Hello,

We run 10 kV switch rooms for an electricity distributor. We want a wheeled robot that patrols the aisle, reads the cabinets' panels and operates them, so that nobody has to stand in front of a live breaker.

The hardest job is racking breaker trucks in and out. Each truck has a 14 mm crank square facing the aisle, 600 to 800 mm above the floor and up to 2 mm out of place. It needs 80 N m at worst for about 20 turns, which should take under a minute. A tab 40 mm below the square must be pushed aside first. The robot should stand 50 mm off the doors. A jammed square may push back with 300 N.

Panel controls sit up to 1900 mm high. Knobs need 3 N m and break at 6. Keys must be pressed with no more than 10 N. It should also carry 5 kg besides its own tools, which must fit an ISO 9409-1-50-4-M6 face.

Doors are 800 by 2100 mm, and it has to turn round in a 1300 mm aisle. Trench lids stand 8 mm proud and limit the robot to 260 kg. Rooms reach 40 °C. People work there too, so ISO 3691-4 applies, at a travel speed of 1 m/s. If it dies in the aisle, our staff must be able to free it and push it away.

It should run for 5 hours on a 48 V battery and charge itself at our existing docks. Their two contacts are 48 mm apart and 66 mm above the floor.

We expect 60 a year from a special-machine builder with an ordinary machining and sheet-metal shop. That number won't pay for dies or moulds. This is a premium product: reliability comes before price, but not at any price.

Regards,
Head of substation maintenance

## Design

**What sizes the robot**

Three load cases matter: 80 N m and 300 N at the crank square, 5 kg at the end of a long reach, and 230 kg rolling over an 8 mm lip.

**Racking and panel work pull apart**

1. *Two manipulators.* An arm could do everything, but its last joint would need 80 N m. The wrist that suits panel work gives 31 N m rated and 70 at peak. It would take a joint of elbow size there. A 300 N push on a square 600 mm up would also load the shoulder with 300 × 0.63 ≈ 189 N m, more than its rated 178. So a separate module low in the body racks trucks, and a light six-axis arm on the deck works the panels.

2. *The socket points sideways.* The robot parks beside the cabinet. Its wheels set the position along the aisle, a lift sets the height and a feed moves the socket out. This saves a third slide.

3. *An overhanging deck.* Front posts would stand in the socket's path. Instead the 12.7 mm deck rests on the mast and the rear cabinet, and the arm's foot stands near both.

**Turning a square that is never quite in place**

4. *Spindle drive.* A 400 W servo gives 1.27 N m. Through 50:1, less losses, that makes 55 N m rated, with 80 at peak. The bellows coupling takes 60 and 90. Under the key seat the 20 mm spindle keeps 16.5 mm: 16 × 80,000 / (π × 16.5³) ≈ 91 N/mm², easy for 42CrMo4.

5. *Floating socket.* A rigid socket would jam on a square 2 mm off. This one has a ball head and a cross pin. It tilts 2° over 91 mm, so its tip gives 3.2 mm each way, and it springs back 12 mm. A funnel 25 mm wide catches the square's 19.8 mm corners.

6. *Slides.* Lift and feed share 15 mm rails, 16 × 5 ball screws and 200 W servos with brakes. The lift gives 720 N against about 190 N of moving weight. A small actuator under the spindle pushes the tab aside.

**Standing still and rolling over lids**

7. *Rockers.* On a rigid base, a lid under the casters would unload the driven wheels. So each driven wheel shares a rocker with a front caster. An 8 mm lip under the wheels turns it about 1.6° against the floor and 2.0° against the body; the buffers allow 2.5°.

8. *Locks.* A free rocker makes a soft stance for an arm. A strut over each one locks whenever its current is off, so the body then tips about the front casters.

9. *Drive.* Two wheels at 30 N m peak push with 2 × 30 / 0.09 = 667 N, or 2.8 m/s² with payload, if the floor grips that well. I estimate that the rear casters lift at 3.2, so current limits hold that peak.

**An arm in three joint sizes**

10. *Torque.* At full stretch, with tool head and payload, the second joint carries (5 × 1.28 + 3 × 1.17 + 3.4 × 1.05 + 3.4 × 0.88 + 5.9 × 0.5) × 9.81 ≈ 191 N m, using estimated masses. It gives 178 rated and 430 at peak, and its brake holds 3 × 100 = 300. The elbow needs about 80 of its 87 N m, and the wrist about 18 of its 31. The elbow's margin is too thin for estimated masses, so forearm, wrist and tool head must be weighed before its motor and reducer are settled.

11. *Joints.* Each has a frameless motor, a 100:1 strain wave reducer with a crossed-roller bearing, a brake and two encoder rings. All are hollow, so power and bus run inside.

12. *Links.* The upper arm is a 101.6 mm tube with a 4 mm wall. At 430 N m it sees only 15 N/mm²; the diameter is there for stiffness. Turned ends are bonded in, and dowels keep the joints parallel.

13. *Gentle tools.* The knob turner has a 4 N m slipping limiter, between the 3 that a knob needs and the 6 that breaks it. A sprung finger presses keys with 4.5 to 7.5 N over 10 mm of overtravel. A gripper carries loose items, and its hooked fingers take heavy ones from below.

**People in the aisle**

14. *Seeing.* Two safety lidars at opposite corners scan at 252 mm. That plane passes over someone lying down, so safety-rated sonars look below it at each end.

15. *Rescue.* A buffer supply with its own cells feeds hold-to-run buttons on the rear door. One lifts the wheel brakes, one the feed's brake, and one the brake of a chosen arm joint. Threads in the deck take eye bolts.

**Cables that move**

16. A drag chain follows the lift, and a 20 mm conduit on a swivelling elbow follows the feed. A 28 mm conduit outside the arm serves the tools. It limits each wrist joint to one turn.

**Making 60 a year**

- Chassis: laser-cut and bent S235, welded. The rocker hubs are bored after welding, because welding distorts them.
- Covers: 1.9 mm aluminium sheet, laser-cut, bent and painted.
- Mast, slide and tool plates: milled 6061-T6; the deck is routed.
- Arm housings and knuckle: sand-cast A356. Patterns are affordable at this number; dies aren't. The joints' cans and flanges are turned.
- Spindle and socket: turned 42CrMo4, the socket hardened.
- Module covers, belt guards and joint caps: sintered PA12, which needs no mould.
- Bought: motors, reducers, brakes, rails, screws, casters, lidars, cameras, battery, controllers.

**Assembly and service**

1. Weld the chassis; fit lidars, rockers, wheels and base electrics.
2. Build the mast on the top plate, bolt it down, then hang the racking module on it.
3. Fit cabinet, electronics plate, plinth and deck; close the cabinet.
4. Build the arm from foot to wrist. Thread and plug its bus before the caps go on.
5. Add the tool head, slide in the battery and fit the base covers.

The battery is unplugged through the rear door and comes out to the rear, behind one panel and a gate. The base covers come off with the robot whole.

**Check against the brief**

The model that follows doesn't have the powered feet that the 300 N push calls for below, nor the second parked pose that 5 kg in travel calls for, nor the ramps for pushing it over lids. All three must be made before release.

- Square at 600 to 800 mm: met, 554 to 837.
- 2 mm out of place: to be tested. Guided by the socket's camera, wheels and lift must set the spindle to within 0.6 mm. The funnel catches (25 - 19.8) / 2 = 2.6 mm, and the tip gives 3.2.
- Tab: to be tested. The actuator's blade lies 37 to 42 mm below the spindle's axis and leads the socket by 13 mm.
- 80 N m: met as a peak, but without margin, as the current limit is set at just 80. Only 55 is continuous, and the coupling is rated for 60. Their makers must confirm motor, gearbox and coupling for 30 s at 80, or they go up a size; then all 20 turns at 80 are to be tested.
- 20 turns in a minute: met, 30 s at 40 rpm.
- 50 mm off the doors: met. The socket reaches 139 mm past the outermost knob on that side, and needs 50 plus 20 on the square.
- 300 N push: the robot doesn't tip (300 × 0.84 = 252 N m against 230 × 9.81 × 0.19 = 429). But I estimate that the braked base slews at 220 N, since it has no floor feet. Missed for holding position; the feed is limited to 200 N. Powered rubber feet must take over the front casters' load during racking, and pass a 300 N push test before that limit is raised. They must spring up without current. Their place under the base, their stroke and their force are still to be worked out.
- Reading the panels: to be tested. A pan-tilt camera stands on the deck and a depth camera rides on the tool head.
- Controls at 1900 mm: met for reach. They lie about 740 mm from the shoulder, and the wrist reaches 1050.
- Knobs and keys: met by limiter and spring rates. The limiter slips at 4 N m, between 3 and 6, and the finger presses with 7.5 N at most, under 10.
- 5 kg: met at a standstill for items with a handle or rim less than 50 wide, missed in travel. The arm misses it by 7% for a continuous hold at full stretch, and meets it for short moves. For longer holds the arm controller puts on the brakes, which hold 300 N m at the second joint against its 191. The gripper's rated 50 N holds only 2 × 0.3 × 50 = 30 N by friction, and 5 kg weighs 49. So the fingers end in 6 mm hooks, which carry the item from below when the gripper points down. The hooks slope, so that the weight draws them shut, even without current. An item with nothing to hook under is limited to the 30 N. So is every item in travel: the robot drives only with the arm parked, and there the gripper points to the rear, 12° above the level, where only friction holds. A second parked pose with the gripper pointing down must be worked out for heavier items. It must keep them clear of the upper arm and inside the turning circle, and the rear casters on the floor at 2.8 m/s².
- Tool face: met, four M6 on a 50 mm circle, with a 31.5 mm recess and a 6 mm pin.
- Doors: met, 662 of 800 wide over the knobs and about 1830 of 2100 high, parked.
- Turning in 1300 mm: met, 1051 circle with the arm parked.
- 8 mm lids: missed from a standstill, otherwise to be tested. The rockers have the travel, 2.0° of 2.5°. But the two front casters carry an estimated 770 N, and on 75 mm wheels they need about 0.78 × 770 = 600 N to climb a sharp edge from a standstill. The drive pushes with 667 N at most, but its wheels carry about 710 N and at a grip of 0.5 slip at 355. So the controller backs it off and takes the lid at a run, which is to be tested: at 0.5 m/s it brings 230 × 0.5² / 2 = 29 J, and raising two casters takes 770 × 0.008 = 6.
- 260 kg: not shown, 230 estimated. With 5 of payload that leaves 25 for the powered feet, so their mass must be worked out and the whole robot weighed.
- 1 m/s: met, as 640° a second on a 90 mm radius gives 1.0. ISO 3691-4: to be tested. With the same 355 N of grip, braking takes 230 × 1² / (2 × 355) = 0.32 m plus reaction time, within a 0.7 m sonar field.
- 40 °C: to be tested; two fans cool the cabinet, but the arm's boards sit in closed joints.
- 5 hours: to be tested. 48 × 40 / 5 = 384 W on average, of which about 150 W is standing load.
- Freeing it and pushing it away: missed where it stands against a lid, otherwise to be tested. The rockers stay locked without current, which keeps it steady with the arm out; pushing it over lids like that is to be tested. From a standstill a lid's edge takes at least the 600 N above, too much by hand, so small ramps must be supplied with the robot. If it dies with its socket on a square, the feed's brake would hold it there, so a held button lifts that brake too. I estimate 0.1 N m of drag at the feed's screw. The module is then pulled back by hand, through the open bay, with 2π × 0.1 / 0.005 = 126 N, and the base slews only at 220. With all three buttons held, the brakes take 2 × 10 + 8 + 7 = 35 W of the buffer supply's 48.
- Dock contacts: met, 48 mm apart and 66 above the floor. Docking and charging by itself is to be tested at an existing dock.
- Reliability: not shown. The life of slides, reducers and moving cables is still to be calculated.
- Price: not costed. Parts and labour must be priced for 60 a year before release.

design.py (build123d, millimetres) builds the pieces and their assembly, and ends with product, the parts list, where each made piece names the folder of its shop programs. Its other words: bodies: what moves as one, the first standing still; joins: how the copies of a body hold; joints: a tree, each at 0 in the pose drawn; stops: copies that meet at the end of a range; couples: gears, screws, belts and cables; followers: pushed along until they touch; rolls: how it runs on the floor; springs: their two ends; cables: drawn only; order: each copy with the way it comes from, and how far; show: about six seconds of the product at work; along: threaded on before the wire is fixed; yearly: how many are made in a year; spec: the ratings, loads, sizes and flows of such a product; drives: what moves each axis; tools: tool points with their payload; tolerances: datums, sizes and fits that matter, by piece. Part 1 of 6:

FILE: design.py
"""Switchgear room inspection and operating robot: a wheeled base, a lifting racking module and a six-axis arm."""

from collections import defaultdict
from contextlib import contextmanager
from functools import cache
from math import cos, degrees, radians, sin, sqrt, tan
from typing import NamedTuple

from build123d import *


# ---- Stock ----
INCH = 25.4
SKIN, SKIN_BEND = 1.9, 2.5  # aluminium covers and their inner bend radius
WALL_T, WALL_BEND = 3.42, 4  # chassis walls
PLATE, THICK_PLATE = 9.53, 12.7
RUBBER_T, DIFFUSER_T = 2, 3
SEAM = 0.5  # between two covers
LEAD_IN = 0.5
SLIP, GRIP, BUSH_GRIP = 0.05, 0.005, 0.022  # on the radius: play of a spigot, squeeze on a bearing's outer ring and on a bush
BEND = 3.2  # radius of a cable's bends, times its diameter
PITCH = {2.5: 0.45, 3: 0.5, 4: 0.7, 5: 0.8, 6: 1, 8: 1.25, 12: 1.75}
CLEARANCE = {2.5: 2.9, 3: 3.4, 4: 4.5, 5: 5.5, 6: 6.6, 8: 9}
CAP_HEAD = {2.5: 4.5, 3: 5.5, 4: 7, 5: 8.5, 6: 10, 8: 13}  # ISO 4762
BUTTON_HEAD = {3: 5.7, 4: 7.6, 5: 9.5, 6: 10.5}  # ISO 7380
SUNK_HEAD = 2.24  # ISO 10642, times the thread
HEX_KEY = {2.5: 2, 3: 2.5, 4: 3, 5: 4, 6: 5, 8: 6}
BEARINGS = {"6803": (17, 26, 5, 19.9), "6805": (25, 37, 7, 28.8), "6004": (20, 42, 12, 27), "6702": (15, 21, 4, 17), "MR128": (8, 12, 3.5, 9.4)}  # bore, outside, width, inner ring

UP, DOWN, FRONT, REAR, LEFT, RIGHT = (0, 0, 1), (0, 0, -1), (0, -1, 0), (0, 1, 0), (-1, 0, 0), (1, 0, 0)
HERE = Location()
BOTH_ENDS = [HERE, Rot(0, 0, 180)]


# ---- Patterns: points in a plane, and spots (places on a face, z pointing out of the metal) ----
def circle(pcd, count, start=0):
    return [(pcd / 2 * cos(radians(start + 360 * k / count)), pcd / 2 * sin(radians(start + 360 * k / count))) for k in range(count)]


def grid(xs, ys):
    return [(x, y) for x in xs for y in ys]


def pair(half, middle=0):
    return (middle - half, middle + half)


def top(z, points):
    return [Pos(x, y, z) for x, y in points]


def under(z, points):
    return [Pos(x, y, z) * Rot(180, 0, 0) for x, y in points]


def front(y, points):
    return [Pos(x, y, z) * Rot(90, 0, 0) for x, z in points]


def rear(y, points):
    return [Pos(x, y, z) * Rot(-90, 0, 0) for x, z in points]


def right(x, points):
    return [Pos(x, y, z) * Rot(0, 90, 0) for y, z in points]


def left(x, points):
    return [Pos(x, y, z) * Rot(0, -90, 0) for y, z in points]


def radial(radius, z, angles):
    return [Rot(0, 0, angle) * Pos(radius, 0, z) * Rot(0, 90, 0) for angle in angles]


def at(frame, spots, lift=0):
    """The spots as they lie in a frame, raised along their own axes."""
    return [frame * spot * Pos(0, 0, lift) for spot in spots]


def level(z):
    return Plane.XY.offset(z)


# ---- Sketches ----
def outline(points, plane=Plane.XY):
    """A closed outline through (x, y) or (x, y, corner radius)."""
    corners = []
    for before, here, after in zip([points[-1], *points], points, [*points[1:], points[0]]):
        p, radius = Vector(here[:2]), here[2] if len(here) > 2 else 0
        a, b = (Vector(before[:2]) - p).normalized(), (Vector(after[:2]) - p).normalized()
        half = radians(a.get_angle(b)) / 2
        corners.append((p + a * radius / tan(half), p + (a + b).normalized() * radius * (1 / sin(half) - 1), p + b * radius / tan(half)) if radius else (p, None, p))
    with BuildSketch(plane) as sketch:
        with BuildLine():
            for (start, middle, end), following in zip(corners, [*corners[1:], corners[0]]):
                if middle is not None:
                    ThreePointArc(start, middle, end)
                if (following[0] - end).length > 1e-6:
                    Line(end, following[0])
        make_face()
    return sketch.sketch


def rectangle(xs, ys, radius=0, plane=Plane.XY):
    (x0, x1), (y0, y1) = xs, ys
    return outline([(x0, y0, radius), (x1, y0, radius), (x1, y1, radius), (x0, y1, radius)], plane)


def beside(points, gap, closed=False):
    """The path moved to its left, with its corner radii."""
    moved = []
    for k, point in enumerate(points):
        p = Vector(point[:2])
        a = (p - Vector(points[k - 1][:2])).normalized() if k or closed else None
        b = (Vector(points[(k + 1) % len(points)][:2]) - p).normalized() if k < len(points) - 1 or closed else a
        a = b if a is None else a
        q = p + Vector(-a.Y - b.Y, a.X + b.X) * gap / (1 + a.dot(b))
        moved.append((q.X, q.Y, point[2] - gap * (1 if a.cross(b).Z > 0 else -1)) if len(point) > 2 else (q.X, q.Y))
    return moved


def strip(path, thickness, plane=Plane.XY):
    """The section of a bent sheet that lies on the left of the path."""
    return outline([*path, *beside(path, thickness)[::-1]], plane)


# ---- Features, used inside BuildPart ----
def block(xs, ys, zs, radius=0, mode=Mode.ADD):
    extrude(rectangle(xs, ys, radius, level(zs[0])), zs[1] - zs[0], mode=mode)


def turned(profile, plane=Plane.XZ, mode=Mode.ADD):
    """Revolves (radius, height) points about the plane's upright axis."""
    revolve(outline(profile, plane), Axis(plane.origin, plane.y_dir), mode=mode)


def boss(spots, d, height):
    with Locations(*spots):
        Cylinder(d / 2, height, align=(Align.CENTER, Align.CENTER, Align.MIN))


def drill(spots, d, depth):
    with Locations(*spots):
        Cylinder(d / 2, depth, align=(Align.CENTER, Align.CENTER, Align.MAX), mode=Mode.SUBTRACT)


def tap_blind(spots, m, depth):
    drill(spots, m, depth)
    drill(spots, m - PITCH[m], depth + 2 * PITCH[m])


def counterbore(spots, m, depth):
    drill(spots, CLEARANCE[m], depth)
    drill(spots, CAP_HEAD[m] + 1, m + 0.5)


def countersink(spots, m, depth):
    drill(spots, CLEARANCE[m], depth)
    with Locations(*at(HERE, spots, -SUNK_HEAD * m / 2)):
        Cone(0, SUNK_HEAD * m / 2, SUNK_HEAD * m / 2, align=(Align.CENTER, Align.CENTER, Align.MIN), mode=Mode.SUBTRACT)


SLIT = 1.5


def clamp_slit(spot, m, zs):
    """Slits a hub on its +y side, for a screw along x whose head bears on the spot."""
    block(pair(SLIT / 2), (0, 50), zs, mode=Mode.SUBTRACT)
    drill([spot], m, 50)
    drill([spot], CLEARANCE[m], spot.position.X)
    drill([spot * Pos(0, 0, 50)], CAP_HEAD[m] + 1, 50)


def broken(profile, *corners, size=LEAD_IN):
    """The profile with a lead-in chamfer at the corners of these numbers."""
    points = []
    for k, point in enumerate(profile):
        if k in corners:
            p = Vector(point)
            points += [tuple(p + (Vector(other[:2]) - p).normalized() * size)[:2] for other in (profile[k - 1], profile[(k + 1) % len(profile)])]
        else:
            points.append(point)
    return points


def tube(bore, outside, z0, z1):
    return [(bore / 2, z0), (outside / 2, z0), (outside / 2, z1), (bore / 2, z1)]


# ---- Standard parts ----
def key_socket(z, across_flats, depth):
    with BuildSketch(level(z)) as hexagon:
        RegularPolygon(across_flats / 2, 6, major_radius=False)
    extrude(hexagon.sketch, -depth, mode=Mode.SUBTRACT)


@cache
def make_cap_screw(m, length):
    with BuildPart() as screw:
        turned([(0, -length), (m / 2, -length), (m / 2, 0), (CAP_HEAD[m] / 2, 0), (CAP_HEAD[m] / 2, m), (0, m)])
        key_socket(m, HEX_KEY[m], 0.55 * m)
    return screw.part


@cache
def make_button_screw(m, length):
    with BuildPart() as screw:
        turned([(0, -length), (m / 2, -length), (m / 2, 0), (BUTTON_HEAD[m] / 2, 0), (BUTTON_HEAD[m] / 2, 0.2 * m), (0.4 * m, 0.55 * m), (0, 0.55 * m)])
        key_socket(0.55 * m, 0.6 * m, 0.35 * m)
    return screw.part


@cache
def make_sunk_screw(m, length):
    with BuildPart() as screw:
        turned([(0, -length), (m / 2, -length), (m / 2, (1 - SUNK_HEAD) * m / 2), (SUNK_HEAD * m / 2, 0), (0, 0)])
        key_socket(0, 0.6 * m, 0.45 * m)
    return screw.part


@cache
def make_set_screw(m, length):
    with BuildPart() as screw:
        boss(under(0, [(0, 0)]), m, length)
        key_socket(0, m / 2, m / 2)
    return screw.part


@cache
def make_dowel(d, length):
    with BuildPart() as dowel:
        turned(broken(tube(0, d, 0, length), 1, 2, size=0.4))
    return dowel.part


@cache
def make_ring(bore, outside, height):
    """A bearing ring, washer, bush or seal."""
    with BuildPart() as ring:
        turned(tube(bore, outside, 0, height))
    return ring.part


def make_inner_ring(number):
    bore, _, width, shoulder = BEARINGS[number]
    return make_ring(bore, shoulder, width)


def make_outer_ring(number):
    _, outside, width, shoulder = BEARINGS[number]
    return make_ring(shoulder + 0.1, outside, width)


STUD = {3: 5, 4: 6, 5: 8}  # length of a standoff's male end


@cache
def make_standoff(m, length):
    with BuildPart() as standoff:
        with BuildSketch():
            RegularPolygon((m + 2.5) / 2, 6, major_radius=False)
        extrude(amount=length)
        boss(under(0, [(0, 0)]), m, STUD[m])
        drill(top(length, [(0, 0)]), m, min(2.5 * m, length - 1))
    return standoff.part


@cache
def make_clinch_nut():
    with BuildPart() as nut:
        turned([(3, -0.9), (CLINCH_HOLE / 2, -0.9), (CLINCH_HOLE / 2, 0), (5.5, 0), (5.5, 4), (3, 4)])
    return nut.part


PANEL_NUT_H = 5


@cache
def make_panel_nut(thread):
    with BuildPart() as nut:
        with BuildSketch():
            RegularPolygon((thread + 5) / 2, 6, major_radius=False)
            Circle(thread / 2, mode=Mode.SUBTRACT)
        extrude(amount=PANEL_NUT_H)
    return nut.part


# ======================================================================================================
# Base
# ======================================================================================================
HALF_W, HALF_L, CORNER = 300, 460, 90
FLOOR_Z, FLOOR_T = 30, 4.76
FLOOR_TOP = FLOOR_Z + FLOOR_T
LEDGE_Z, SOFFIT_Z, SHELL_Z = 197, 264, 368  # floor and roof of the lidar slot; top of the upper shell
SHELF_TOP = LEDGE_Z - SKIN
SHELF_Z = SHELF_TOP - FLOOR_T
BAY_Z = SHELL_Z + PLATE
BUMPER_Z, BUMPER_T = (25, 48), 10
BUMPER_LEAD = (80, -428)
PANEL_X = 174  # seams of the end panels
LIDAR_AT, LIDAR_D, LIDAR_BOX = (232, -402), 60, 62
SCAN_Z = 252  # the lidars' beams sweep this plane, over the light rails and their buttons
LIDAR_H = SCAN_Z + 9 - SHELF_TOP
WAIST_X, WAIST_Y, WAIST_FLAT, WAIST_SLANT = LIDAR_AT[0], 370, 170, 21  # no wider than the lidars stand, so that each sees along one end and one whole side
WAIST_SIDE = WAIST_Y - (WAIST_X - WAIST_FLAT) * tan(radians(WAIST_SLANT))
SONARS = grid(pair(126), [175])  # they look under the lidars' plane, at a person lying 200 high (ISO 3691-4)
SIDE_SONARS = grid(pair(178), [168])
SONAR_THREAD, BUTTON_THREAD = 18, 22
BUTTON_Z = 219
RAIL_BUTTONS = {"Stop button": (120, BUTTON_Z), "Start button": (80, BUTTON_Z), "Mode switch": (-170, BUTTON_Z)}  # on the light rail
LIGHT_X, LIGHT_TOP, LIGHT_HALF, LIGHT_LEAD_Y = 275, SCAN_Z - 9, 326, -110
LED_Z, LIGHT_Z = (197.5, 201), (201.5, 238)
DOCK = [(-58, 46), (58, 46), (39, 83), (-39, 83)]
DOCK_CONTACTS, DOCK_DEPTH = grid(pair(24), [66]), 26
DOCK_STUD, LUG_T, LUG_L = DOCK_DEPTH + 16, 2, 24  # the cable's lug is squeezed between two nuts, metal on metal
LIDAR_WINDOW = dict(start=-76, sweep=20, z=(160, 182))
PANE_T, PANE_LAP, LIDAR_CAP_T = 2, 5, 5
SKIRT_SLOT = dict(at=(-106, 181), length=70, width=6)
SHELL_SCREWS, SHELL_POST_L = grid([0], [300, 339]), HALF_L - WAIST_Y

# Chassis, running gear and battery
KEEL_X, KEEL_Y = 150, 400
UPPER_X, UPPER_Y, UPPER_SIDE, UPPER_END, FLANGE = WAIST_X - SKIN, WAIST_Y - SKIN, 320, 164, 32
WELL_X, WELL_Y = 143, 326
WELL_LUG = (25, 20)  # two lugs of the shelf reach into its well, and are welded on the middle bulkhead
WHEEL_D, WHEEL_W, WHEEL_X, RIM_D = 180, 50, 210, 150
AXLE_Z = WHEEL_D / 2
PIVOT_Y, PIVOT_D, ROCK = -150, 19.05, 2.5
ROCKER_X, ROCKER_HUB_X, ROCKER_HUB_L, BUSH_D, BUSH_FLANGE = 188, 174, 40, 25.4, 1.5
ROCKER_PLAY = 0.25  # at each end of its hub: the collar is clamped against a feeler, whatever the weldment's width
PIVOT_COLLAR_X, PIVOT_COLLAR_W = ROCKER_HUB_X + ROCKER_HUB_L + BUSH_FLANGE + ROCKER_PLAY, 12.7
PIVOT_COLLAR_SCREW = right(5, [(13.5, PIVOT_COLLAR_W / 2)])[0]
PIVOT_END = 232
CASTER_X, CASTER_Y, CASTER_H, CASTER_D, CASTER_TRAIL = 220, 316, 100, 75, 27
PAD_T, PAD_HALF = 7.94, 42
CASTER_HOLES = grid(pair(30), pair(30))
BUFFER_H, BUFFER_D, BUFFER_REACH = 42, 20, 80
BUFFERS = grid([ROCKER_X + PLATE / 2], (PIVOT_Y + BUFFER_REACH, PIVOT_Y - BUFFER_REACH))
ROCKER_TOP = SHELF_Z - BUFFER_H - (BUFFER_REACH + BUFFER_D / 2) * tan(radians(ROCK))
# A lock over each rocker's front arm follows it while the robot rolls, and is rigid without current: at every stop and while the arm works.
# The body then tips about the front casters, not about the pivot.
LOCK_AT, LOCK_D, LOCK_ZS, LOCK_FLANGE, LOCK_HOLES = (ROCKER_X + PLATE / 2, -280), 28, (-24, 70), 8, grid([0], pair(26))
LOCK_RAM, LOCK_PISTON, LOCK_PISTON_ZS, LOCK_TRAVEL = 12, 20, (-10, -6), 8
GEAR_HOLES, WHEEL_HOLES = circle(90, 6), circle(36, 6)
SUPPORT_HOLES = grid(pair(24, PIVOT_Y), [AXLE_Z])
SUPPORT_SCREW = rear(16.5, [(0, 15)])
BATTERY_X, BATTERY_Y, BATTERY_Z = 144, (57, 397.6), (50, 186)  # it slides out to the rear, over the bumper
BATTERY_SOCKETS = {"plus": (70, 110), "minus": (-70, 110), "charge minus": (-24, 110), "charge plus": (24, 110), "data": (0, 160)}
BATTERY_SOCKET_DEPTH, RUNNER_X, RUNNER_T = 4, 100, 1.9
RUNNER_YS = (BATTERY_Y[0] + 5, HALF_L - 4)  # they carry it as far as the rear panel
GATE_ZS, GATE_T, GATE_POST, GATE_PAD_T = (52, 128), 3.42, (22, 6.35), 3  # the pad is squeezed by a fifth
GATE_HOLES = grid(pair(KEEL_X + GATE_POST[0] / 2), pair(26, sum(GATE_ZS) / 2))
CLINCH_HOLE = 8.7  # for a self-clinching nut M6
PORT_D, SHELF_PORT = 32, (168, 322)  # cable holes with a grommet
SHELF_PORTS = grid(pair(SHELF_PORT[0]), pair(SHELF_PORT[1]))
SIDE_FLANGE_YS, END_FLANGE_XS = (-280, -90, 90, 280), pair(120)
TOP_PLATE_HOLES = grid(pair(UPPER_X - WALL_T + 20), SIDE_FLANGE_YS) + grid(END_FLANGE_XS, pair(UPPER_Y - 20))
SKIRT_SCREWS, END_PANEL_SCREWS = grid((-240, 0, 240), [LIGHT_TOP + 13]), grid(pair(130), [LEDGE_Z + 13])  # level, so that a straight driver reaches them through the slot
LIDAR_HOLES = grid(pair(26, LIDAR_AT[0]), pair(26, LIDAR_AT[1]))
DOCK_HOLES = grid(pair(46), [DOCK_DEPTH / 2 - HALF_L])
WHEEL_DRIVES, CONTACTOR_AT, FUSE_AT = grid(pair(185), [140]), (-180, 260), (182, 255)  # on the shelf, under the window in the top plate
SONAR_CONTROLLERS = grid(pair(180), [-150])  # on the shelf, behind the windows in the side walls


def plan(inset=0, plane=Plane.XY):
    return rectangle(pair(HALF_W - inset), pair(HALF_L - inset), CORNER - inset, plane)


def both_ends(points):
    return points + [(-x, -y) for x, y in points]


def both_sides(points):
    return points + [(-x, y) for x, y in points]


@cache
def make_floor_plate():
    with BuildPart() as floor:
        extrude(plan(), FLOOR_T)
        for side in (1, -1):
            block(sorted((side * 172, side * 284)), pair(92), (0, FLOOR_T), 10, Mode.SUBTRACT)
        drill(top(FLOOR_T, grid(pair(CASTER_X), pair(CASTER_Y))), 136, FLOOR_T)
        drill(top(FLOOR_T, DOCK_HOLES), CLEARANCE[4], FLOOR_T)
        drill(top(FLOOR_T, [BUMPER_LEAD]), PORT_D, FLOOR_T)
    return floor.part


@cache
def make_keel():
    """Lower side wall, drawn flat: along the robot and upward."""
    with BuildPart() as keel:
        block(pair(KEEL_Y), (FLOOR_TOP, SHELF_Z), (0, WALL_T))
        block(pair(52), pair(51, AXLE_Z + 5), (0, WALL_T), 12, Mode.SUBTRACT)
        drill(top(WALL_T, [(PIVOT_Y, AXLE_Z)]), 21, WALL_T)
        drill(top(WALL_T, SUPPORT_HOLES), CLINCH_HOLE, WALL_T)
    return keel.part


@cache
def make_bulkhead():
    with BuildPart() as bulkhead:
        block(pair(KEEL_X - WALL_T), (FLOOR_TOP, SHELF_Z), (0, WALL_T))
        block(pair(90), (56, 160), (0, WALL_T), 20, Mode.SUBTRACT)
    return bulkhead.part


@cache
def make_shelf():
    with BuildPart() as shelf:
        extrude(plan(6), FLOOR_T)
        block(pair(WELL_X), pair(WELL_Y), (0, FLOOR_T), 5, Mode.SUBTRACT)
        for x in pair(WELL_X):
            block(pair(WELL_LUG[0], x), pair(WELL_LUG[1] / 2, BATTERY_Y[0] - WALL_T / 2), (0, FLOOR_T), 5)
        drill(top(FLOOR_T, both_ends([LIDAR_AT])), LIDAR_D + 1, FLOOR_T)
        drill(top(FLOOR_T, both_ends(LIDAR_HOLES)), CLEARANCE[3], FLOOR_T)
        drill(top(FLOOR_T, SHELF_PORTS), PORT_D, FLOOR_T)
        for name, (x, y) in SHELF_UNITS:
            drill(at(Pos(x, y), top(FLOOR_T, UNITS[name].holes)), 4, FLOOR_T)
        drill(top(FLOOR_T, both_sides(BUFFERS)), 6, FLOOR_T)
        for lock in top(FLOOR_T, both_sides([LOCK_AT])):
            drill([lock], LOCK_D + 1, FLOOR_T)
            drill(at(lock, top(0, LOCK_HOLES)), CLEARANCE[5], FLOOR_T)
    return shelf.part


def flanged_wall(half_length, holes, windows, window_top, screws):
    """An upper chassis wall: its back on y = 0, standing on z = 0, its flange toward +y."""
    height = SHELL_Z - SHELF_TOP
    with BuildPart() as wall:
        extrude(strip([(FLANGE, height), (0, height, WALL_BEND + WALL_T), (0, 0)], WALL_T, Plane.YZ), half_length, both=True)
        drill(top(height, grid(holes, [20])), CLINCH_HOLE, WALL_T)
        for xs in windows:
            extrude(rectangle(xs, (8, window_top), 10, Plane.XZ), -WALL_T, mode=Mode.SUBTRACT)
        drill(front(0, [(x, z - SHELF_TOP) for x, z in screws]), 4, WALL_T)
    return wall.part


@cache
def make_side_wall():
    return flanged_wall(UPPER_SIDE, SIDE_FLANGE_YS, [(-210, -60), (60, 210)], 120, SKIRT_SCREWS)


@cache
def make_end_wall():
    return flanged_wall(UPPER_END, END_FLANGE_XS, [pair(90)], 90, END_PANEL_SCREWS + SHELL_SCREWS)


@cache
def make_caster_pad():
    with BuildPart() as pad:
        block(pair(PAD_HALF), pair(PAD_HALF + 8), (0, PAD_T), 4)
        drill(top(PAD_T, CASTER_HOLES), 8, PAD_T)
    return pad.part


@cache
def make_caster_web():
    height = SHELF_Z - CASTER_H - PAD_T
    with BuildPart() as web:
        extrude(outline([(-36, 0), (36, 0), (50, height), (-50, height)]), WALL_T)
    return web.part


@cache
def make_battery_runner():
    high, bend = BATTERY_Z[0], 2 + RUNNER_T
    with BuildPart() as runner:
        extrude(strip([(20, FLOOR_TOP), (20, high, bend), (-20, high, bend), (-20, FLOOR_TOP)], RUNNER_T, Plane.XZ), (RUNNER_YS[1] - RUNNER_YS[0]) / 2, both=True)
    return runner.part


@cache
def make_battery():
    with BuildPart() as battery:
        block(pair(BATTERY_X), BATTERY_Y, BATTERY_Z, 8)
        drill(top(BATTERY_Z[1], BATTERY_SOCKETS.values()), 20, BATTERY_SOCKET_DEPTH)
        block(pair(55), pair(22, BATTERY_Y[1]), (140, 170), 6, Mode.SUBTRACT)  # grip
    return battery.part


@cache
def make_gate_post():
    """The post, the gate and its pad are drawn flat: across the robot and upward."""
    width, thickness = GATE_POST
    with BuildPart() as post:
        block(pair(width / 2), (FLOOR_TOP, GATE_ZS[1]), (0, thickness))
        drill(top(thickness, [(0, z) for x, z in GATE_HOLES if x > 0]), 5, thickness)
    return post.part


@cache
def make_battery_gate():
    with BuildPart() as gate:
        block(pair(KEEL_X + GATE_POST[0] - 1), GATE_ZS, (0, GATE_T), 4)
        drill(top(GATE_T, GATE_HOLES), CLEARANCE[5], GATE_T)
    return gate.part


@cache
def make_gate_pad():
    with BuildPart() as pad:
        block(pair(10), pair(15, sum(GATE_ZS) / 2), (0, GATE_PAD_T), 3)
    return pad.part


@cache
def make_rocker():
    """Drawn flat about the wheel's axis: along the robot and upward."""
    high, pad, tip = ROCKER_TOP - AXLE_Z, CASTER_H + PAD_T - AXLE_Z, -CASTER_Y - 20
    with BuildPart() as rocker:
        extrude(outline([(54, -51, 30), (54, high, 20), (LOCK_AT[1] - 24, high, 10), (tip, pad + 16, 6), (tip, pad), (-CASTER_Y + 72, pad, 10), (PIVOT_Y - 20, -34, 30), (-60, -51, 30)]), PLATE)
        drill(top(PLATE, [(0, 0)]), 70.4, PLATE)
        drill(top(PLATE, [(PIVOT_Y, 0)]), 38.4, PLATE)
        drill(top(PLATE, GEAR_HOLES), 5, PLATE)
    return rocker.part


def rocker_hub(bore):
    with BuildPart() as hub:
        turned(tube(0, 38, 0, ROCKER_HUB_L))
        chamfer(hub.edges().filter_by(GeomType.CIRCLE), LEAD_IN)
        mouth, depth = BUSH_D / 2 + LEAD_IN, (BUSH_D - bore) / 2 + LEAD_IN
        turned([(0, 0), (mouth, 0), (bore / 2, depth), (bore / 2, ROCKER_HUB_L - depth), (mouth, ROCKER_HUB_L), (0, ROCKER_HUB_L)], mode=Mode.SUBTRACT)
    return hub.part


@cache
def make_rocker_hub():
    """Its bore is finished after welding."""
    return rocker_hub(BUSH_D)


@cache
def make_rocker_bush():
    with BuildPart() as bush:
        turned([(PIVOT_D / 2 + SLIP, -BUSH_FLANGE), (16, -BUSH_FLANGE), (16, 0), (BUSH_D / 2 + BUSH_GRIP, 0), (BUSH_D / 2 + BUSH_GRIP, 16), (PIVOT_D / 2 + SLIP, 16)])
    return bush.part


@cache
def make_pivot_shaft():
    with BuildPart() as shaft:
        Cylinder(PIVOT_D / 2, 2 * PIVOT_END)
    return shaft.part


@cache
def make_pivot_collar():
    with BuildPart() as collar:
        turned(broken(tube(PIVOT_D + 0.02, 42, 0, PIVOT_COLLAR_W), 0, 1, 2, 3))
        clamp_slit(PIVOT_COLLAR_SCREW, 5, (0, PIVOT_COLLAR_W))
    return collar.part


@cache
def make_shaft_support():
    with BuildPart() as support:
        block(pair(32), pair(17), (0, 8), 8)
        boss([HERE], 33, ROCKER_HUB_X - BUSH_FLANGE - ROCKER_PLAY - KEEL_X)
        drill(top(30, [(0, 0)]), PIVOT_D + 0.04, 30)
        drill(top(8, [(y - PIVOT_Y, 0) for y, _ in SUPPORT_HOLES]), CLEARANCE[6], 8)
        drill(SUPPORT_SCREW, 5, 10)
    return support.part


@cache
def make_buffer():
    with BuildPart() as buffer:
        turned([(0, -BUFFER_H), (BUFFER_D / 2, -BUFFER_H), (BUFFER_D / 2, 0), (3, 0), (3, 8), (0, 8)])
    return buffer.part


@cache
def make_rocker_lock():
    """Its flange bears under the shelf, at z = 0; its coil stands above."""
    low, high = LOCK_PISTON_ZS
    with BuildPart() as lock:
        turned(tube(0, LOCK_D, *LOCK_ZS))
        block(pair(16), pair(34), (-LOCK_FLANGE, 0), 8)
        turned(tube(0, LOCK_PISTON + 0.1, low - LOCK_TRAVEL, high + LOCK_TRAVEL), mode=Mode.SUBTRACT)
        drill(under(LOCK_ZS[0], [(0, 0)]), LOCK_RAM + 0.1, 10)
        drill(top(0, LOCK_HOLES), 5, LOCK_FLANGE)
    return lock.part


@cache
def make_rocker_lock_ram():
    (low, high), foot = LOCK_PISTON_ZS, ROCKER_TOP - SHELF_Z
    with BuildPart() as ram:
        turned([(0, foot), (LOCK_RAM / 2, foot, 2), (LOCK_RAM / 2, low), (LOCK_PISTON / 2, low), (LOCK_PISTON / 2, high), (0, high)])
    return ram.part


def servo_body(z0, z1, size=60):
    """The stator and encoder cap of a square servo, with room for its flange screws at the corners."""
    half, corner = size / 2, size * 0.2
    notched = [(half, corner - half), (half, half - corner), (half - corner, half - corner), (half - corner, half)]
    extrude(outline([(x * c - y * s, x * s + y * c) for c, s in ((1, 0), (0, 1), (-1, 0), (0, -1)) for x, y in notched[:3]], level(z0)), z1 - z0)


@cache
def make_wheel_motor():
    """z = 0 is the face that bears on the rocker."""
    with BuildPart() as motor:
        turned([(0, -63), (39, -63), (39, -8), (51, -8), (51, 0), (35, 0), (35, 15), (25.1, 15), (25.1, 0), (0, 0)])
        servo_body(-178, -63)
        block(pair(12), (30, 42), (-170, -140))
        drill(top(0, GEAR_HOLES), CLEARANCE[5], 8)
    return motor.part


WHEEL_FACE = WHEEL_X - ROCKER_X


@cache
def make_wheel_motor_output():
    with BuildPart() as output:
        turned([(0, 0.1), (25, 0.1), (25, WHEEL_FACE), (10, WHEEL_FACE), (10, WHEEL_FACE + 4), (0, WHEEL_FACE + 4)])
        drill(top(WHEEL_FACE, WHEEL_HOLES), 6, 14)
    return output.part


@cache
def make_wheel_hub():
    with BuildPart() as hub:
        turned(broken([(10.01, 0), (RIM_D / 2, 0), (RIM_D / 2, WHEEL_W), (RIM_D / 2 - 8, WHEEL_W), (RIM_D / 2 - 8, 10, 3), (10.01, 10)], 0, 1, 2, 3))
        drill(top(10, WHEEL_HOLES), CLEARANCE[6], 10)
    return hub.part


@cache
def make_tyre():
    with BuildPart() as tyre:
        turned([(RIM_D / 2, 0), (WHEEL_D / 2, 0, 5), (WHEEL_D / 2, WHEEL_W, 5), (RIM_D / 2, WHEEL_W)])
    return tyre.part


@cache
def make_caster_plate():
    """The plate and the fork of a caster stand on the floor, about its swivel axis."""
    with BuildPart() as plate:
        block(pair(40), pair(40), (CASTER_H - 4, CASTER_H), 8)
        boss(under(CASTER_H - 4, [(0, 0)]), 20, 12)
        drill(top(CASTER_H, CASTER_HOLES), CLEARANCE[8], 4)
    return plate.part


@cache
def make_caster_fork():
    with BuildPart() as fork:
        turned(tube(20.1, 56, CASTER_H - 18, CASTER_H - 4.1))
        for x in (-19, 16):
            extrude(outline([(-18, CASTER_H - 17), (CASTER_TRAIL - 6, 24, 8), (CASTER_TRAIL + 16, 28, 8), (20, CASTER_H - 17)], Plane.YZ.offset(x)), 3)
        boss(right(-19, [(CASTER_TRAIL, CASTER_D / 2)]), 10, 38)
    return fork.part


@cache
def make_caster_wheel():
    with BuildPart() as wheel:
        turned([(5.05, -15.9), (12, -15.9), (12, -14), (CASTER_D / 2, -14, 5), (CASTER_D / 2, 14, 5), (12, 14), (12, 15.9), (5.05, 15.9)])
    return wheel.part


@cache
def make_bumper():
    low, high = BUMPER_Z
    with BuildPart() as bumper:
        extrude(plan(-BUMPER_T, level(low)), high - low)
        fillet(bumper.edges().filter_by(Plane.XY), 7)
        extrude(plan(0, level(FLOOR_Z)), high, mode=Mode.SUBTRACT)
        extrude(plan(8), high, mode=Mode.SUBTRACT)
    return bumper.part


@cache
def make_bumper_rail():
    """Stands on the floor plate's edge and backs the safety edge to its top; the left one is the same, turned over."""
    with BuildPart() as rail:
        path = [(DOCK[1][0] + 1, -HALF_L), (HALF_W, -HALF_L, CORNER), (HALF_W, HALF_L, CORNER), (SEAM, HALF_L)]
        extrude(strip(path, RUNNER_T), (BUMPER_Z[1] - FLOOR_TOP) / 2, both=True)
    return rail.part


SKIRT_Z = BUMPER_Z[1] + SEAM


def corner_plane(angle):
    """Upright through the middle of the front right-hand corner, with x pointing out of it."""
    return Plane(Pos(HALF_W - CORNER, CORNER - HALF_L) * Rot(0, 0, angle) * Rot(90, 0, 0))


@cache
def make_skirt():
    """The right-hand skirt with both its corners; the left one is the same, turned round."""
    end, window = PANEL_X + SEAM / 2, corner_plane(LIDAR_WINDOW["start"])
    with BuildPart() as skirt:
        extrude(strip([(end, -HALF_L), (HALF_W, -HALF_L, CORNER), (HALF_W, HALF_L, CORNER), (end, HALF_L)], SKIN, level(SKIRT_Z)), SHELF_TOP - SKIRT_Z)
        drill(right(HALF_W, SIDE_SONARS), SONAR_THREAD + 0.4, SKIN)
        revolve(rectangle(pair(5, CORNER), LIDAR_WINDOW["z"], 0, window), Axis(window.origin, UP), LIDAR_WINDOW["sweep"], mode=Mode.SUBTRACT)
        with BuildSketch(Plane.YZ.offset(HALF_W)) as slot:
            with Locations(SKIRT_SLOT["at"]):
                SlotOverall(SKIRT_SLOT["length"], SKIRT_SLOT["width"])
        extrude(slot.sketch, -SKIN, mode=Mode.SUBTRACT)
    return skirt.part


PANE_R, PANE_Z = CORNER - SKIN, (LIDAR_WINDOW["z"][0] - PANE_LAP, LIDAR_WINDOW["z"][1] + PANE_LAP)
PANE_START, PANE_SWEEP = corner_plane(LIDAR_WINDOW["start"] - degrees(PANE_LAP / PANE_R)), LIDAR_WINDOW["sweep"] + 2 * degrees(PANE_LAP / PANE_R)


@cache
def make_corner_pane():
    """Smoked acrylic behind the skirt's window, over the lidar's lamps."""
    with BuildPart() as pane:
        revolve(rectangle((PANE_R - PANE_T, PANE_R), PANE_Z, 0, PANE_START), Axis(PANE_START.origin, UP), PANE_SWEEP)
    return pane.part


@cache
def make_ledge():
    """Floor of the lidar slot, welded on a skirt; it stops short of the lidar."""
    end, inner, (x, y) = PANEL_X + SEAM / 2, UPPER_X + 4, LIDAR_AT
    with BuildPart() as ledge:
        extrude(outline([(end, -HALF_L), (HALF_W, -HALF_L, CORNER), (HALF_W, HALF_L, CORNER), (end, HALF_L), (end, UPPER_Y + 4), (inner, UPPER_SIDE + 4),
                         (inner, -UPPER_SIDE - 4), (x + 40, y + 52), (x + 40, y - 20, 6), (x + 20, y - 39, 6), (end, y - 39)]), SKIN)
    return ledge.part


@cache
def make_light_rail():
    """A step on the ledge, under the lidars' plane: it carries the light and the buttons, and its flange holds the skirt on."""
    foot = WAIST_X + SKIN
    with BuildPart() as rail:
        extrude(strip([(LIGHT_X, LEDGE_Z), (LIGHT_X, LIGHT_TOP, SKIN_BEND + SKIN), (foot, LIGHT_TOP, SKIN_BEND), (foot, SOFFIT_Z - SEAM)], SKIN, Plane.XZ), LIGHT_HALF, both=True)
        drill(right(LIGHT_X, RAIL_BUTTONS.values()), BUTTON_THREAD + 0.4, SKIN)
        drill(right(foot, SKIRT_SCREWS), CLEARANCE[4], SKIN)
        block((LIGHT_X - SKIN, LIGHT_X), pair(4, LIGHT_LEAD_Y), (LEDGE_Z, LEDGE_Z + 6), mode=Mode.SUBTRACT)
    return rail.part


def end_panel(with_dock):
    with BuildPart() as panel:
        lip = -WAIST_Y - SKIN
        extrude(strip([(lip, LEDGE_Z + 21), (lip, LEDGE_Z, SKIN_BEND), (-HALF_L, LEDGE_Z, SKIN_BEND + SKIN), (-HALF_L, SKIRT_Z)], SKIN, Plane.YZ), PANEL_X - SEAM / 2, both=True)
        drill(front(-HALF_L, SONARS), SONAR_THREAD + 0.4, SKIN)
        drill(front(lip, END_PANEL_SCREWS), CLEARANCE[4], SKIN)
        if with_dock:
            extrude(outline(beside(dock_outline(), -SEAM, True), Plane.XZ.offset(HALF_L)), -SKIN, mode=Mode.SUBTRACT)
    return panel.part


@cache
def make_front_panel():
    return end_panel(True)


@cache
def make_rear_panel():
    return end_panel(False)


def dock_outline():
    return [(DOCK[0][0], FLOOR_TOP), (DOCK[1][0], FLOOR_TOP), *DOCK[1:], DOCK[0]]


@cache
def make_dock_block():
    """Insulator of the charging contacts, drawn flat with its face up."""
    with BuildPart() as dock:
        extrude(outline(dock_outline()), -DOCK_DEPTH)
        drill(top(0, DOCK_CONTACTS), 8.5, DOCK_DEPTH)
        tap_blind(front(FLOOR_TOP, [(x, -y - HALF_L) for x, y in DOCK_HOLES]), 4, 13)
    return dock.part


@cache
def make_dock_contact():
    with BuildPart() as contact:
        turned([(0, -DOCK_STUD), (4, -DOCK_STUD), (4, 0), (5.5, 0), (5.5, 3, 2), (0, 3)])
    return contact.part


@cache
def make_cable_lug():
    with BuildPart() as lug:
        boss([HERE], 16, LUG_T)
        block(pair(4), (-14, 0), (0, LUG_T))
        boss(front(-12, [(0, 4)]), 7, LUG_L - 12)
        drill(top(LUG_T, [(0, 0)]), 8.4, LUG_T)
    return lug.part


@cache
def make_seam_trim():
    with BuildPart() as trim:
        extrude(outline([(-5, BUMPER_Z[1] + 1), (5, BUMPER_Z[1] + 1), (5, 138), (17, 146, 3), (17, LEDGE_Z - 2, 3), (-5, LEDGE_Z - 2)]), RUBBER_T / 2, both=True)
    return trim.part


@cache
def make_waist():
    """The right-hand half of the slot's wall; it lies on the chassis, and slides out sideways behind the lidar."""
    bend = SKIN_BEND + SKIN
    path = [(SEAM / 2, -WAIST_Y), (WAIST_FLAT, -WAIST_Y, bend), (WAIST_X, -WAIST_SIDE, bend), (WAIST_X, WAIST_SIDE, bend), (WAIST_FLAT, WAIST_Y, bend), (SEAM / 2, WAIST_Y)]
    with BuildPart() as waist:
        extrude(strip(path, SKIN, level(LEDGE_Z + SEAM)), SOFFIT_Z - LEDGE_Z - SEAM)
        drill(right(WAIST_X, [*RAIL_BUTTONS.values(), (LIGHT_LEAD_Y, BUTTON_Z)]), 24, SKIN)  # for their plugs
        drill(right(WAIST_X, SKIRT_SCREWS) + front(-WAIST_Y, END_PANEL_SCREWS[1:]) + rear(WAIST_Y, END_PANEL_SCREWS[1:]), CLEARANCE[4], SKIN)
    return waist.part


@cache
def make_soffit():
    """Roof of the slot, welded under a shell band: it rests on the waist, and the chassis guides its inner edge."""
    end, x, y = -SEAM / 2, UPPER_X + SEAM, UPPER_Y + SEAM
    with BuildPart() as soffit:
        extrude(outline([(-HALF_W, end), (-HALF_W, -HALF_L, CORNER), (HALF_W, -HALF_L, CORNER), (HALF_W, end), (x, end),
                         (x, 2 - WAIST_SIDE), (UPPER_END + 2, -y), (-UPPER_END - 2, -y), (-x, 2 - WAIST_SIDE), (-x, end)]), SKIN)
    return soffit.part


def front_band(end_y, front_y, radius, z0, z1, width=SKIN):
    extrude(strip([(-HALF_W, end_y), (-HALF_W, front_y, radius), (HALF_W, front_y, radius), (HALF_W, end_y)], width, level(z0)), z1 - z0)


@cache
def make_shell_band():
    with BuildPart() as band:
        front_band(-SEAM / 2, -HALF_L, CORNER, SOFFIT_Z + SKIN, SHELL_Z - SEAM)
        drill(front(-HALF_L, SHELL_SCREWS), CLEARANCE[4], SKIN)
    return band.part


@cache
def make_diffuser():
    with BuildPart() as diffuser:
        block(pair(LIGHT_HALF), LIGHT_Z, (0, DIFFUSER_T), 3)
        drill(top(DIFFUSER_T, RAIL_BUTTONS.values()), 30, DIFFUSER_T)
    return diffuser.part


@cache
def make_led_strip():
    with BuildPart() as leds:
        block(pair(LIGHT_HALF), LED_Z, (0, 3))
    return leds.part


@cache
def make_lidar_shield():
    """A matt plate on the slanted face of the waist, against reflections."""
    with BuildPart() as shield:
        block((7, (WAIST_X - WAIST_FLAT) / cos(radians(WAIST_SLANT)) - 4), (LEDGE_Z + 1, SOFFIT_Z - 1), (0, RUBBER_T), 2)
    return shield.part


@cache
def make_lidar():
    """Hangs under the shelf from z = 0."""
    with BuildPart() as lidar:
        block(pair(LIDAR_BOX / 2), pair(LIDAR_BOX / 2), (-50, 0), 5)
        boss([HERE], LIDAR_D, FLOOR_T + 1)
        drill(top(0, [(x - LIDAR_AT[0], y - LIDAR_AT[1]) for x, y in LIDAR_HOLES]), 3, 8)
    return lidar.part


@cache
def make_lidar_window():
    with BuildPart() as window:
        turned(tube(0, LIDAR_D, FLOOR_T + 1, FLOOR_T + LIDAR_H - LIDAR_CAP_T))
    return window.part


@cache
def make_lidar_cap():
    high = FLOOR_T + LIDAR_H
    with BuildPart() as cap:
        turned([(0, high - LIDAR_CAP_T), (LIDAR_D / 2, high - LIDAR_CAP_T), (LIDAR_D / 2, high, 4), (0, high)])
    return cap.part


def panel_part(thread, behind, head):
    """A threaded barrel behind z = 0, and the profile of what shows in front."""
    with BuildPart() as part:
        turned([(0, -behind), (thread / 2, -behind), (thread / 2, 0), *head])
    return part.part


@cache
def make_sonar():
    return panel_part(SONAR_THREAD, 24, [(11.5, 0), (11.5, 2.5, 1.5), (7, 2.5), (7, 1.5), (0, 1.5)])


@cache
def make_side_sonar():
    return panel_part(SONAR_THREAD, 24, [(17, 0), (14, 14, 3), (8, 14), (8, 12), (0, 12)])


@cache
def make_stop_button():
    return panel_part(BUTTON_THREAD, 40, [(14.5, 0), (14.5, 8), (11, 8), (11, 20), (19, 22), (19, 34, 6), (0, 36)])


@cache
def make_push_button():
    return panel_part(BUTTON_THREAD, 40, [(14.5, 0), (14.5, 9, 2), (11, 9), (11, 7), (0, 7)])


@cache
def make_joint_selector():
    with BuildPart() as switch:
        add(panel_part(BUTTON_THREAD, 40, [(14.5, 0), (14.5, 3, 1), (0, 3)]))
        block(pair(3), pair(13), (3, 9), 2)
    return switch.part


@cache
def make_mode_switch():
    with BuildPart() as switch:
        add(panel_part(BUTTON_THREAD, 40, [(14.5, 0), (14.5, 14, 2), (0, 14)]))
        block(pair(14), pair(4), (14, 32), 3)
    return switch.part


# ======================================================================================================
# Plinth, cabinet and deck
# ======================================================================================================
PLINTH_POST_L, FASCIA_Z, DECK_TOP = 55, 992, 1065
PLINTH_Z = BAY_Z + PLINTH_POST_L + SKIN
DECK_Z = DECK_TOP - THICK_PLATE
DECK_FRONT, DECK_CORNER = -300, 60
BAY_X, BAY_Y = 230, -240  # opening in the plinth
TRIM_W, TRIM_WALL = 5, 1  # on its edge
PLINTH_POSTS = grid(pair(264), (-380, -40))
FRAME_T, POST_W, POST_D, POST_WALL = 6.35, 50.8, 25.4, 4.76
FRAME_MID = (BAY_Z + DECK_Z) / 2
POST_L = DECK_Z - BAY_Z - 2 * FRAME_T
FRONT_POST_X, REAR_POST_X = HALF_W - SKIN - POST_W / 2, 183
PANEL_ROWS = (-174, 0, 174)  # screws, from the middle of the posts
WALL_SCREW_X, DOOR_SCREW = 260, 14
FRAME_HOLES = grid(pair(278), (80, 340)) + grid(pair(200), [22]) + grid(pair(90), [438])
FASCIA_HOLES = grid((-180, 0, 180), [DECK_FRONT + 18]) + grid(pair(HALF_W - 18), (-200, -50))
LOUVRES = dict(y=240, length=126, width=6, z=852, pitch=13, count=10)
GAUGE_AT, GAUGE_SIZE = (226, 723), (96, 36)
ISOLATOR_AT = (250, 458)
FAN_X, FAN_Z, FAN_SIZE = 268, 912, 120
FAN_HOLES = grid(pair(52.5), pair(52.5))
FAN_BRACKET_HOLES = grid([284], pair(40, LOUVRES["y"]))
RACK_Y, RACK_T, RACK_ROWS = SKIN + POST_D, 4.76, (-260, 0, 260)  # electronics plate
HATCH = (pair(215), (52, 310))  # window in the top plate
WALL_PORT = (-60, 600)  # cable hole behind the mast
CHAIN_X, CHAIN_PORT_Z, CHAIN_PORT = -190, 404, (52, 24)  # cable slot under the drag chain
RACK_PORT = [(-WALL_PORT[0], WALL_PORT[1])]
ARM_AT = (85, -50)
PTZ_AT, PEDESTAL_H, PEDESTAL_TUBE = (5, 352), 140, (69.85, 76.2)  # the camera sweeps clear of the parked arm
PEDESTAL_HOLES = circle(112, 4, 45)
DECK_STOP, ANTENNA_AT, RADIO_AT = (-200, 232), (128, 232), (208, 305)
STOP_RECESS = (32, THICK_PLATE - 6)  # a 22 mm button clamps 6 mm at most
CONDUIT_AT, GLAND_AT, CONDUIT_THREAD, GLAND_THREAD = (-228, 100), (-186, 78), 32, 18
RADIO_HOLES = grid([0], pair(72))
LIFTING_THREADS = grid(pair(240), pair(150, 20))  # in the deck, round the centre of mass: for four eye bolts and a spreader, or a tow strap; plugged in use
EYE_BOLTS, EYE_BOLT_L = grid((-105, -35, 35, 105), [395]), 20.5  # where the eye bolts are kept, inside the rear door
RELEASE_BUTTONS, JOINT_SELECTOR = {"wheels": (-60, 900), "arm": (20, 900), "feed": (-120, 900)}, (60, 900)  # on the rear door


class Unit(NamedTuple):
    """A cased electrical unit on a mounting flange."""
    width: float
    length: float
    height: float
    grams: float
    bought: str

    @property
    def holes(self):
        return grid(pair(self.width / 2 - 15) if self.width > 100 else [0], pair(self.length / 2 + 7))


UNITS = {
    "Computer": Unit(210, 150, 70, 2600, "fanless industrial computer 24 V 60 W, EtherCAT master"),
    "Arm controller": Unit(230, 150, 110, 4200, "arm controller 48 V DC 30 A, 60 A peak, with 24 V logic inlet, STO, safe stop and pose signals, rescue inlet, electronic fuse and brake chopper"),
    "Servo drive": Unit(36, 130, 90, 450, "servo drive 48 V 15 A, 30 A peak, with 24 V logic inlet, STO, safe stop, speed and position over FSoE, limit inputs and brake output"),
    "Safety controller": Unit(90, 100, 110, 600, "safety controller 24 V 6 W, two channels, 16 safe input and 16 safe output pairs, FSoE master, Ethernet"),
    "Sonar controller": Unit(30, 100, 70, 250, "safety ultrasonic evaluation unit 24 V 4 W, PL d, for two transducers, with safe outputs"),
    "Rescue supply": Unit(40, 125, 100, 800, "DC buffer supply 48 V 1 A, with its own 20 Wh cells and charger"),
    "Network switch": Unit(44, 110, 85, 400, "Ethernet switch 24 V 24 W, 8 ports, with PoE"),
    "Converter 24 V": Unit(56, 125, 110, 900, "DC-DC converter 48 V to 24 V 240 W"),
    "Converter 12 V": Unit(40, 125, 100, 550, "DC-DC converter 48 V to 12 V 60 W"),
    "Contactor": Unit(70, 46, 72, 450, "DC contactor 48 V 100 A, coil 24 V 4 W, with mirror contact and precharge"),
    "Fuse block": Unit(110, 70, 50, 380, "distribution block 48 V 100 A, a live and a switched rail, with twelve fuses"),
    "Junction box": Unit(40, 76, 56, 160, "junction box with terminals and a conduit entry"),
    "Main fuse": Unit(66, 30, 36, 160, "fuse 58 V 80 A in its holder"),
}
SHELF_UNITS = [*(("Servo drive", spot) for spot in WHEEL_DRIVES), ("Contactor", CONTACTOR_AT), ("Main fuse", FUSE_AT), *(("Sonar controller", spot) for spot in SONAR_CONTROLLERS)]
RACK_UNITS = [("Computer", (-125, 900)), ("Arm controller", (115, 900)), *(("Servo drive", (x, 700)) for x in (-200, -145, -90)), ("Safety controller", (0, 700)),
              ("Network switch", (80, 700)), ("Converter 24 V", (170, 700)), ("Converter 12 V", (170, 520)), ("Fuse block", (-190, 530)),
              ("Converter 24 V", (112, 520)), ("Contactor", (240, 520)), ("Rescue supply", (240, 700))]
POWER_BOARD_AT, POWER_BOARD, BOARD_T = (-40, 520), (160, 100), 1.6
POWER_BOARD_HOLES = grid(pair(74), pair(44)) + grid([0], [0])
SWITCHED_OUTLETS = ["pan-tilt", "tongue", "tool"]  # dead after an emergency stop
OUTLETS = ["computer", "safety controller", "network switch", "lidar 1", "lidar 2", "fan 1", "fan 2", "light 1", "light 2", *SWITCHED_OUTLETS]
LOGIC_OUTLETS = ["arm controller", *(f"drive {k + 1}" for k in range(5))]  # they stay awake through every stop
SONAR_PLUGS = [*(f"sonar {k + 1}" for k in range(4)), "sonar bus"]
POWER_PLUGS = {"inlet": (-70, 22), "switched inlet": (68, 22), "control": (68, -14), **{name: (10 * k - 60, 42) for k, name in enumerate(OUTLETS)},
               **{name: (14.5 * k - 58, -42) for k, name in enumerate(SONAR_PLUGS)}, **{name: (10 * k + 14, -42) for k, name in enumerate(LOGIC_OUTLETS)}}
UNIT_FLANGE = 3


@cache
def make_unit(name):
    unit = UNITS[name]
    with BuildPart() as case:
        block(pair(unit.width / 2), pair(unit.length / 2 + 14), (0, UNIT_FLANGE), 3)
        block(pair(unit.width / 2), pair(unit.length / 2), (UNIT_FLANGE, unit.height - 10))
        block(pair(unit.width / 2 - 8), pair(unit.length / 2 - 8), (unit.height - 10, unit.height))  # terminals and sockets
        drill(top(UNIT_FLANGE, unit.holes), CLEARANCE[4], UNIT_FLANGE)
    return case.part


@cache
def make_power_board():
    with BuildPart() as board:
        block(pair(POWER_BOARD[0] / 2), pair(POWER_BOARD[1] / 2), (0, BOARD_T), 3)
        drill(top(BOARD_T, POWER_BOARD_HOLES), 3.2, BOARD_T)
    return board.part


@cache
def make_top_plate():
    """Its edge is the dark seam round the base, its top the floor of the bay."""
    with BuildPart() as plate:
        extrude(plan(), PLATE)
        drill(top(PLATE, TOP_PLATE_HOLES + CHEEK_HOLES), CLEARANCE[6], PLATE)
        drill(top(PLATE, FRAME_HOLES), 6, PLATE)
        drill(top(PLATE, PLINTH_POSTS), 4, PLATE)
        drill(top(PLATE, EYE_BOLTS), 12, PLATE)
        block(*HATCH, (0, PLATE), 20, Mode.SUBTRACT)
    return plate.part


@cache
def make_plinth_band():
    with BuildPart() as band:
        front_band(-SEAM, -HALF_L, CORNER, BAY_Z + SEAM, PLINTH_Z - SKIN)
    return band.part

@cache
def make_plinth_top():
    with BuildPart() as cover:
        extrude(outline([(-HALF_W, -SEAM), (-HALF_W, -HALF_L, CORNER), (HALF_W, -HALF_L, CORNER), (HALF_W, -SEAM), (BAY_X, -SEAM), (BAY_X, BAY_Y, 4), (-BAY_X, BAY_Y, 4), (-BAY_X, -SEAM)]), SKIN)
        drill(top(SKIN, PLINTH_POSTS), CLEARANCE[4], SKIN)
    return cover.part


@cache
def make_edge_trim():
    """A slick bead round the opening, which the module's conduit glides over."""
    edge = [(BAY_X, -3), (BAY_X, BAY_Y, 4), (-BAY_X, BAY_Y, 4), (-BAY_X, -3)]
    with BuildPart() as trim:
        extrude(strip(beside(edge, -TRIM_WALL), TRIM_W, level(-TRIM_WALL)), SKIN + 2 * TRIM_WALL)
        fillet(trim.edges().filter_by(Plane.XY).filter_by(lambda e: e.center().Y < -4), 1.5)
        extrude(strip(edge, TRIM_W), SKIN, mode=Mode.SUBTRACT)
    return trim.part


@cache
def make_bay_liner():
    """The dark walls under the plinth's opening; its back lies on the cabinet."""
    x, bend, low = BAY_X + SKIN, SKIN_BEND + SKIN, BAY_Z + SEAM
    with BuildPart() as liner:
        extrude(strip([(x, BAY_Y), (x, 0, bend), (-x, 0, bend), (-x, BAY_Y)], SKIN, level(low)), PLINTH_Z - SKIN - TRIM_WALL - SEAM - low)
        extrude(rectangle(pair(CHAIN_PORT[0] / 2 + 4, CHAIN_X), pair(CHAIN_PORT[1] / 2 + 4, CHAIN_PORT_Z), 12, Plane.XZ), SKIN, mode=Mode.SUBTRACT)
    return liner.part


@cache
def make_eye_bolt():
    with BuildPart() as bolt:
        turned([(0, -EYE_BOLT_L), (6, -EYE_BOLT_L), (6, 0), (15, 0), (15, 6), (10, 10), (0, 10)])
        with Locations(Pos(0, 0, 28) * Rot(90, 0, 0)):
            Torus(21, 6)
    return bolt.part


def frame_ring(hole):
    x, y0, y1, radius = HALF_W - SKIN - SEAM, SKIN + SEAM, HALF_L - SKIN - SEAM, CORNER - SKIN - SEAM
    outside = [(-x, y0, 2), (x, y0, 2), (x, y1, radius), (-x, y1, radius)]
    with BuildPart() as ring:
        extrude(outline(outside), FRAME_T)
        extrude(outline([(px, py, 45) for px, py, _ in beside(outside, 40, True)]), FRAME_T, mode=Mode.SUBTRACT)
        drill(top(FRAME_T, FRAME_HOLES), hole, FRAME_T)
        if hole == 6:
            drill(top(FRAME_T, both_sides(FAN_BRACKET_HOLES)), 4, FRAME_T)
    return ring.part


@cache
def make_foot_ring():
    return frame_ring(CLEARANCE[6])


@cache
def make_head_ring():
    return frame_ring(6)


def post_tube():
    block(pair(POST_W / 2), pair(POST_D / 2), pair(POST_L / 2), POST_WALL)
    block(pair(POST_W / 2 - POST_WALL), pair(POST_D / 2 - POST_WALL), pair(POST_L / 2), mode=Mode.SUBTRACT)


@cache
def make_front_post():
    with BuildPart() as post:
        post_tube()
        drill(front(-POST_D / 2, grid([WALL_SCREW_X - FRONT_POST_X], PANEL_ROWS)), 4, POST_WALL)
        drill(right(POST_W / 2, grid([0], PANEL_ROWS)), 4, POST_WALL)
        drill(rear(POST_D / 2, grid([0], RACK_ROWS)), 4, POST_WALL)
    return post.part


@cache
def make_rear_post():
    with BuildPart() as post:
        post_tube()
        drill(rear(POST_D / 2, grid(pair(DOOR_SCREW), PANEL_ROWS)), 4, POST_WALL)
    return post.part


PANEL_ZS = [FRAME_MID + row for row in PANEL_ROWS]
PANEL_SPAN = (BAY_Z + SEAM, DECK_Z - SEAM)
SIDE_SCREWS = right(HALF_W, grid([SKIN + POST_D / 2], PANEL_ZS)) + rear(HALF_L, grid([REAR_POST_X + DOOR_SCREW], PANEL_ZS))


def side_panel():
    extrude(strip([(HALF_W, 0), (HALF_W, HALF_L, CORNER), (REAR_POST_X + SEAM / 2, HALF_L)], SKIN, level(PANEL_SPAN[0])), PANEL_SPAN[1] - PANEL_SPAN[0])
    drill(SIDE_SCREWS, CLEARANCE[4], SKIN)
    with BuildSketch(Plane.YZ.offset(HALF_W)) as slots:
        with Locations(*[(LOUVRES["y"], LOUVRES["z"] + k * LOUVRES["pitch"]) for k in range(LOUVRES["count"])]):
            SlotOverall(LOUVRES["length"], LOUVRES["width"])
    extrude(slots.sketch, -SKIN, mode=Mode.SUBTRACT)


@cache
def make_right_panel():
    with BuildPart() as panel:
        side_panel()
        drill(right(HALF_W, [ISOLATOR_AT]), BUTTON_THREAD + 0.4, SKIN)
        extrude(rectangle(pair(GAUGE_SIZE[0] / 2 - 3, GAUGE_AT[0]), pair(GAUGE_SIZE[1] / 2 - 3, GAUGE_AT[1]), 1, Plane.YZ.offset(HALF_W)), -SKIN, mode=Mode.SUBTRACT)
    return panel.part


@cache
def make_left_panel():
    with BuildPart() as panel:
        side_panel()
        mirror(about=Plane.YZ, mode=Mode.REPLACE)
    return panel.part


@cache
def make_front_wall():
    with BuildPart() as wall:
        block(pair(HALF_W - SKIN - SEAM / 2), PANEL_SPAN, (0, SKIN))
        drill(top(SKIN, grid(pair(WALL_SCREW_X), PANEL_ZS)), CLEARANCE[4], SKIN)
        drill(top(SKIN, [WALL_PORT]), PORT_D, SKIN)
        block(pair(CHAIN_PORT[0] / 2, CHAIN_X), pair(CHAIN_PORT[1] / 2, CHAIN_PORT_Z), (0, SKIN), 8, Mode.SUBTRACT)
    return wall.part


@cache
def make_rear_door():
    with BuildPart() as door:
        block(pair(REAR_POST_X - SEAM / 2), PANEL_SPAN, (0, SKIN), 2)
        drill(top(SKIN, grid(pair(REAR_POST_X - DOOR_SCREW), PANEL_ZS)), CLEARANCE[4], SKIN)
        drill(top(SKIN, [*RELEASE_BUTTONS.values(), JOINT_SELECTOR]), BUTTON_THREAD + 0.4, SKIN)
        with BuildSketch(level(SKIN)):
            with Locations((0, 480)), GridLocations(130, 14, 2, 6):
                SlotOverall(110, LOUVRES["width"])
        extrude(amount=-SKIN, mode=Mode.SUBTRACT)
    return door.part


@cache
def make_grommet():
    with BuildPart() as grommet:
        turned([(PORT_D / 2 - 3, -2), (PORT_D / 2, -2), (PORT_D / 2, SKIN), (PORT_D / 2 + 3, SKIN), (PORT_D / 2 + 3, SKIN + 2), (PORT_D / 2 - 3, SKIN + 2)])
    return grommet.part


@cache
def make_chain_grommet():
    w, h = CHAIN_PORT[0] / 2, CHAIN_PORT[1] / 2
    with BuildPart() as grommet:
        block(pair(w), pair(h), (-2, SKIN), 8)
        block(pair(w + 3), pair(h + 3), (SKIN, SKIN + 2), 11)
        block(pair(w - 3), pair(h - 3), (-2, SKIN + 2), 5, Mode.SUBTRACT)
    return grommet.part
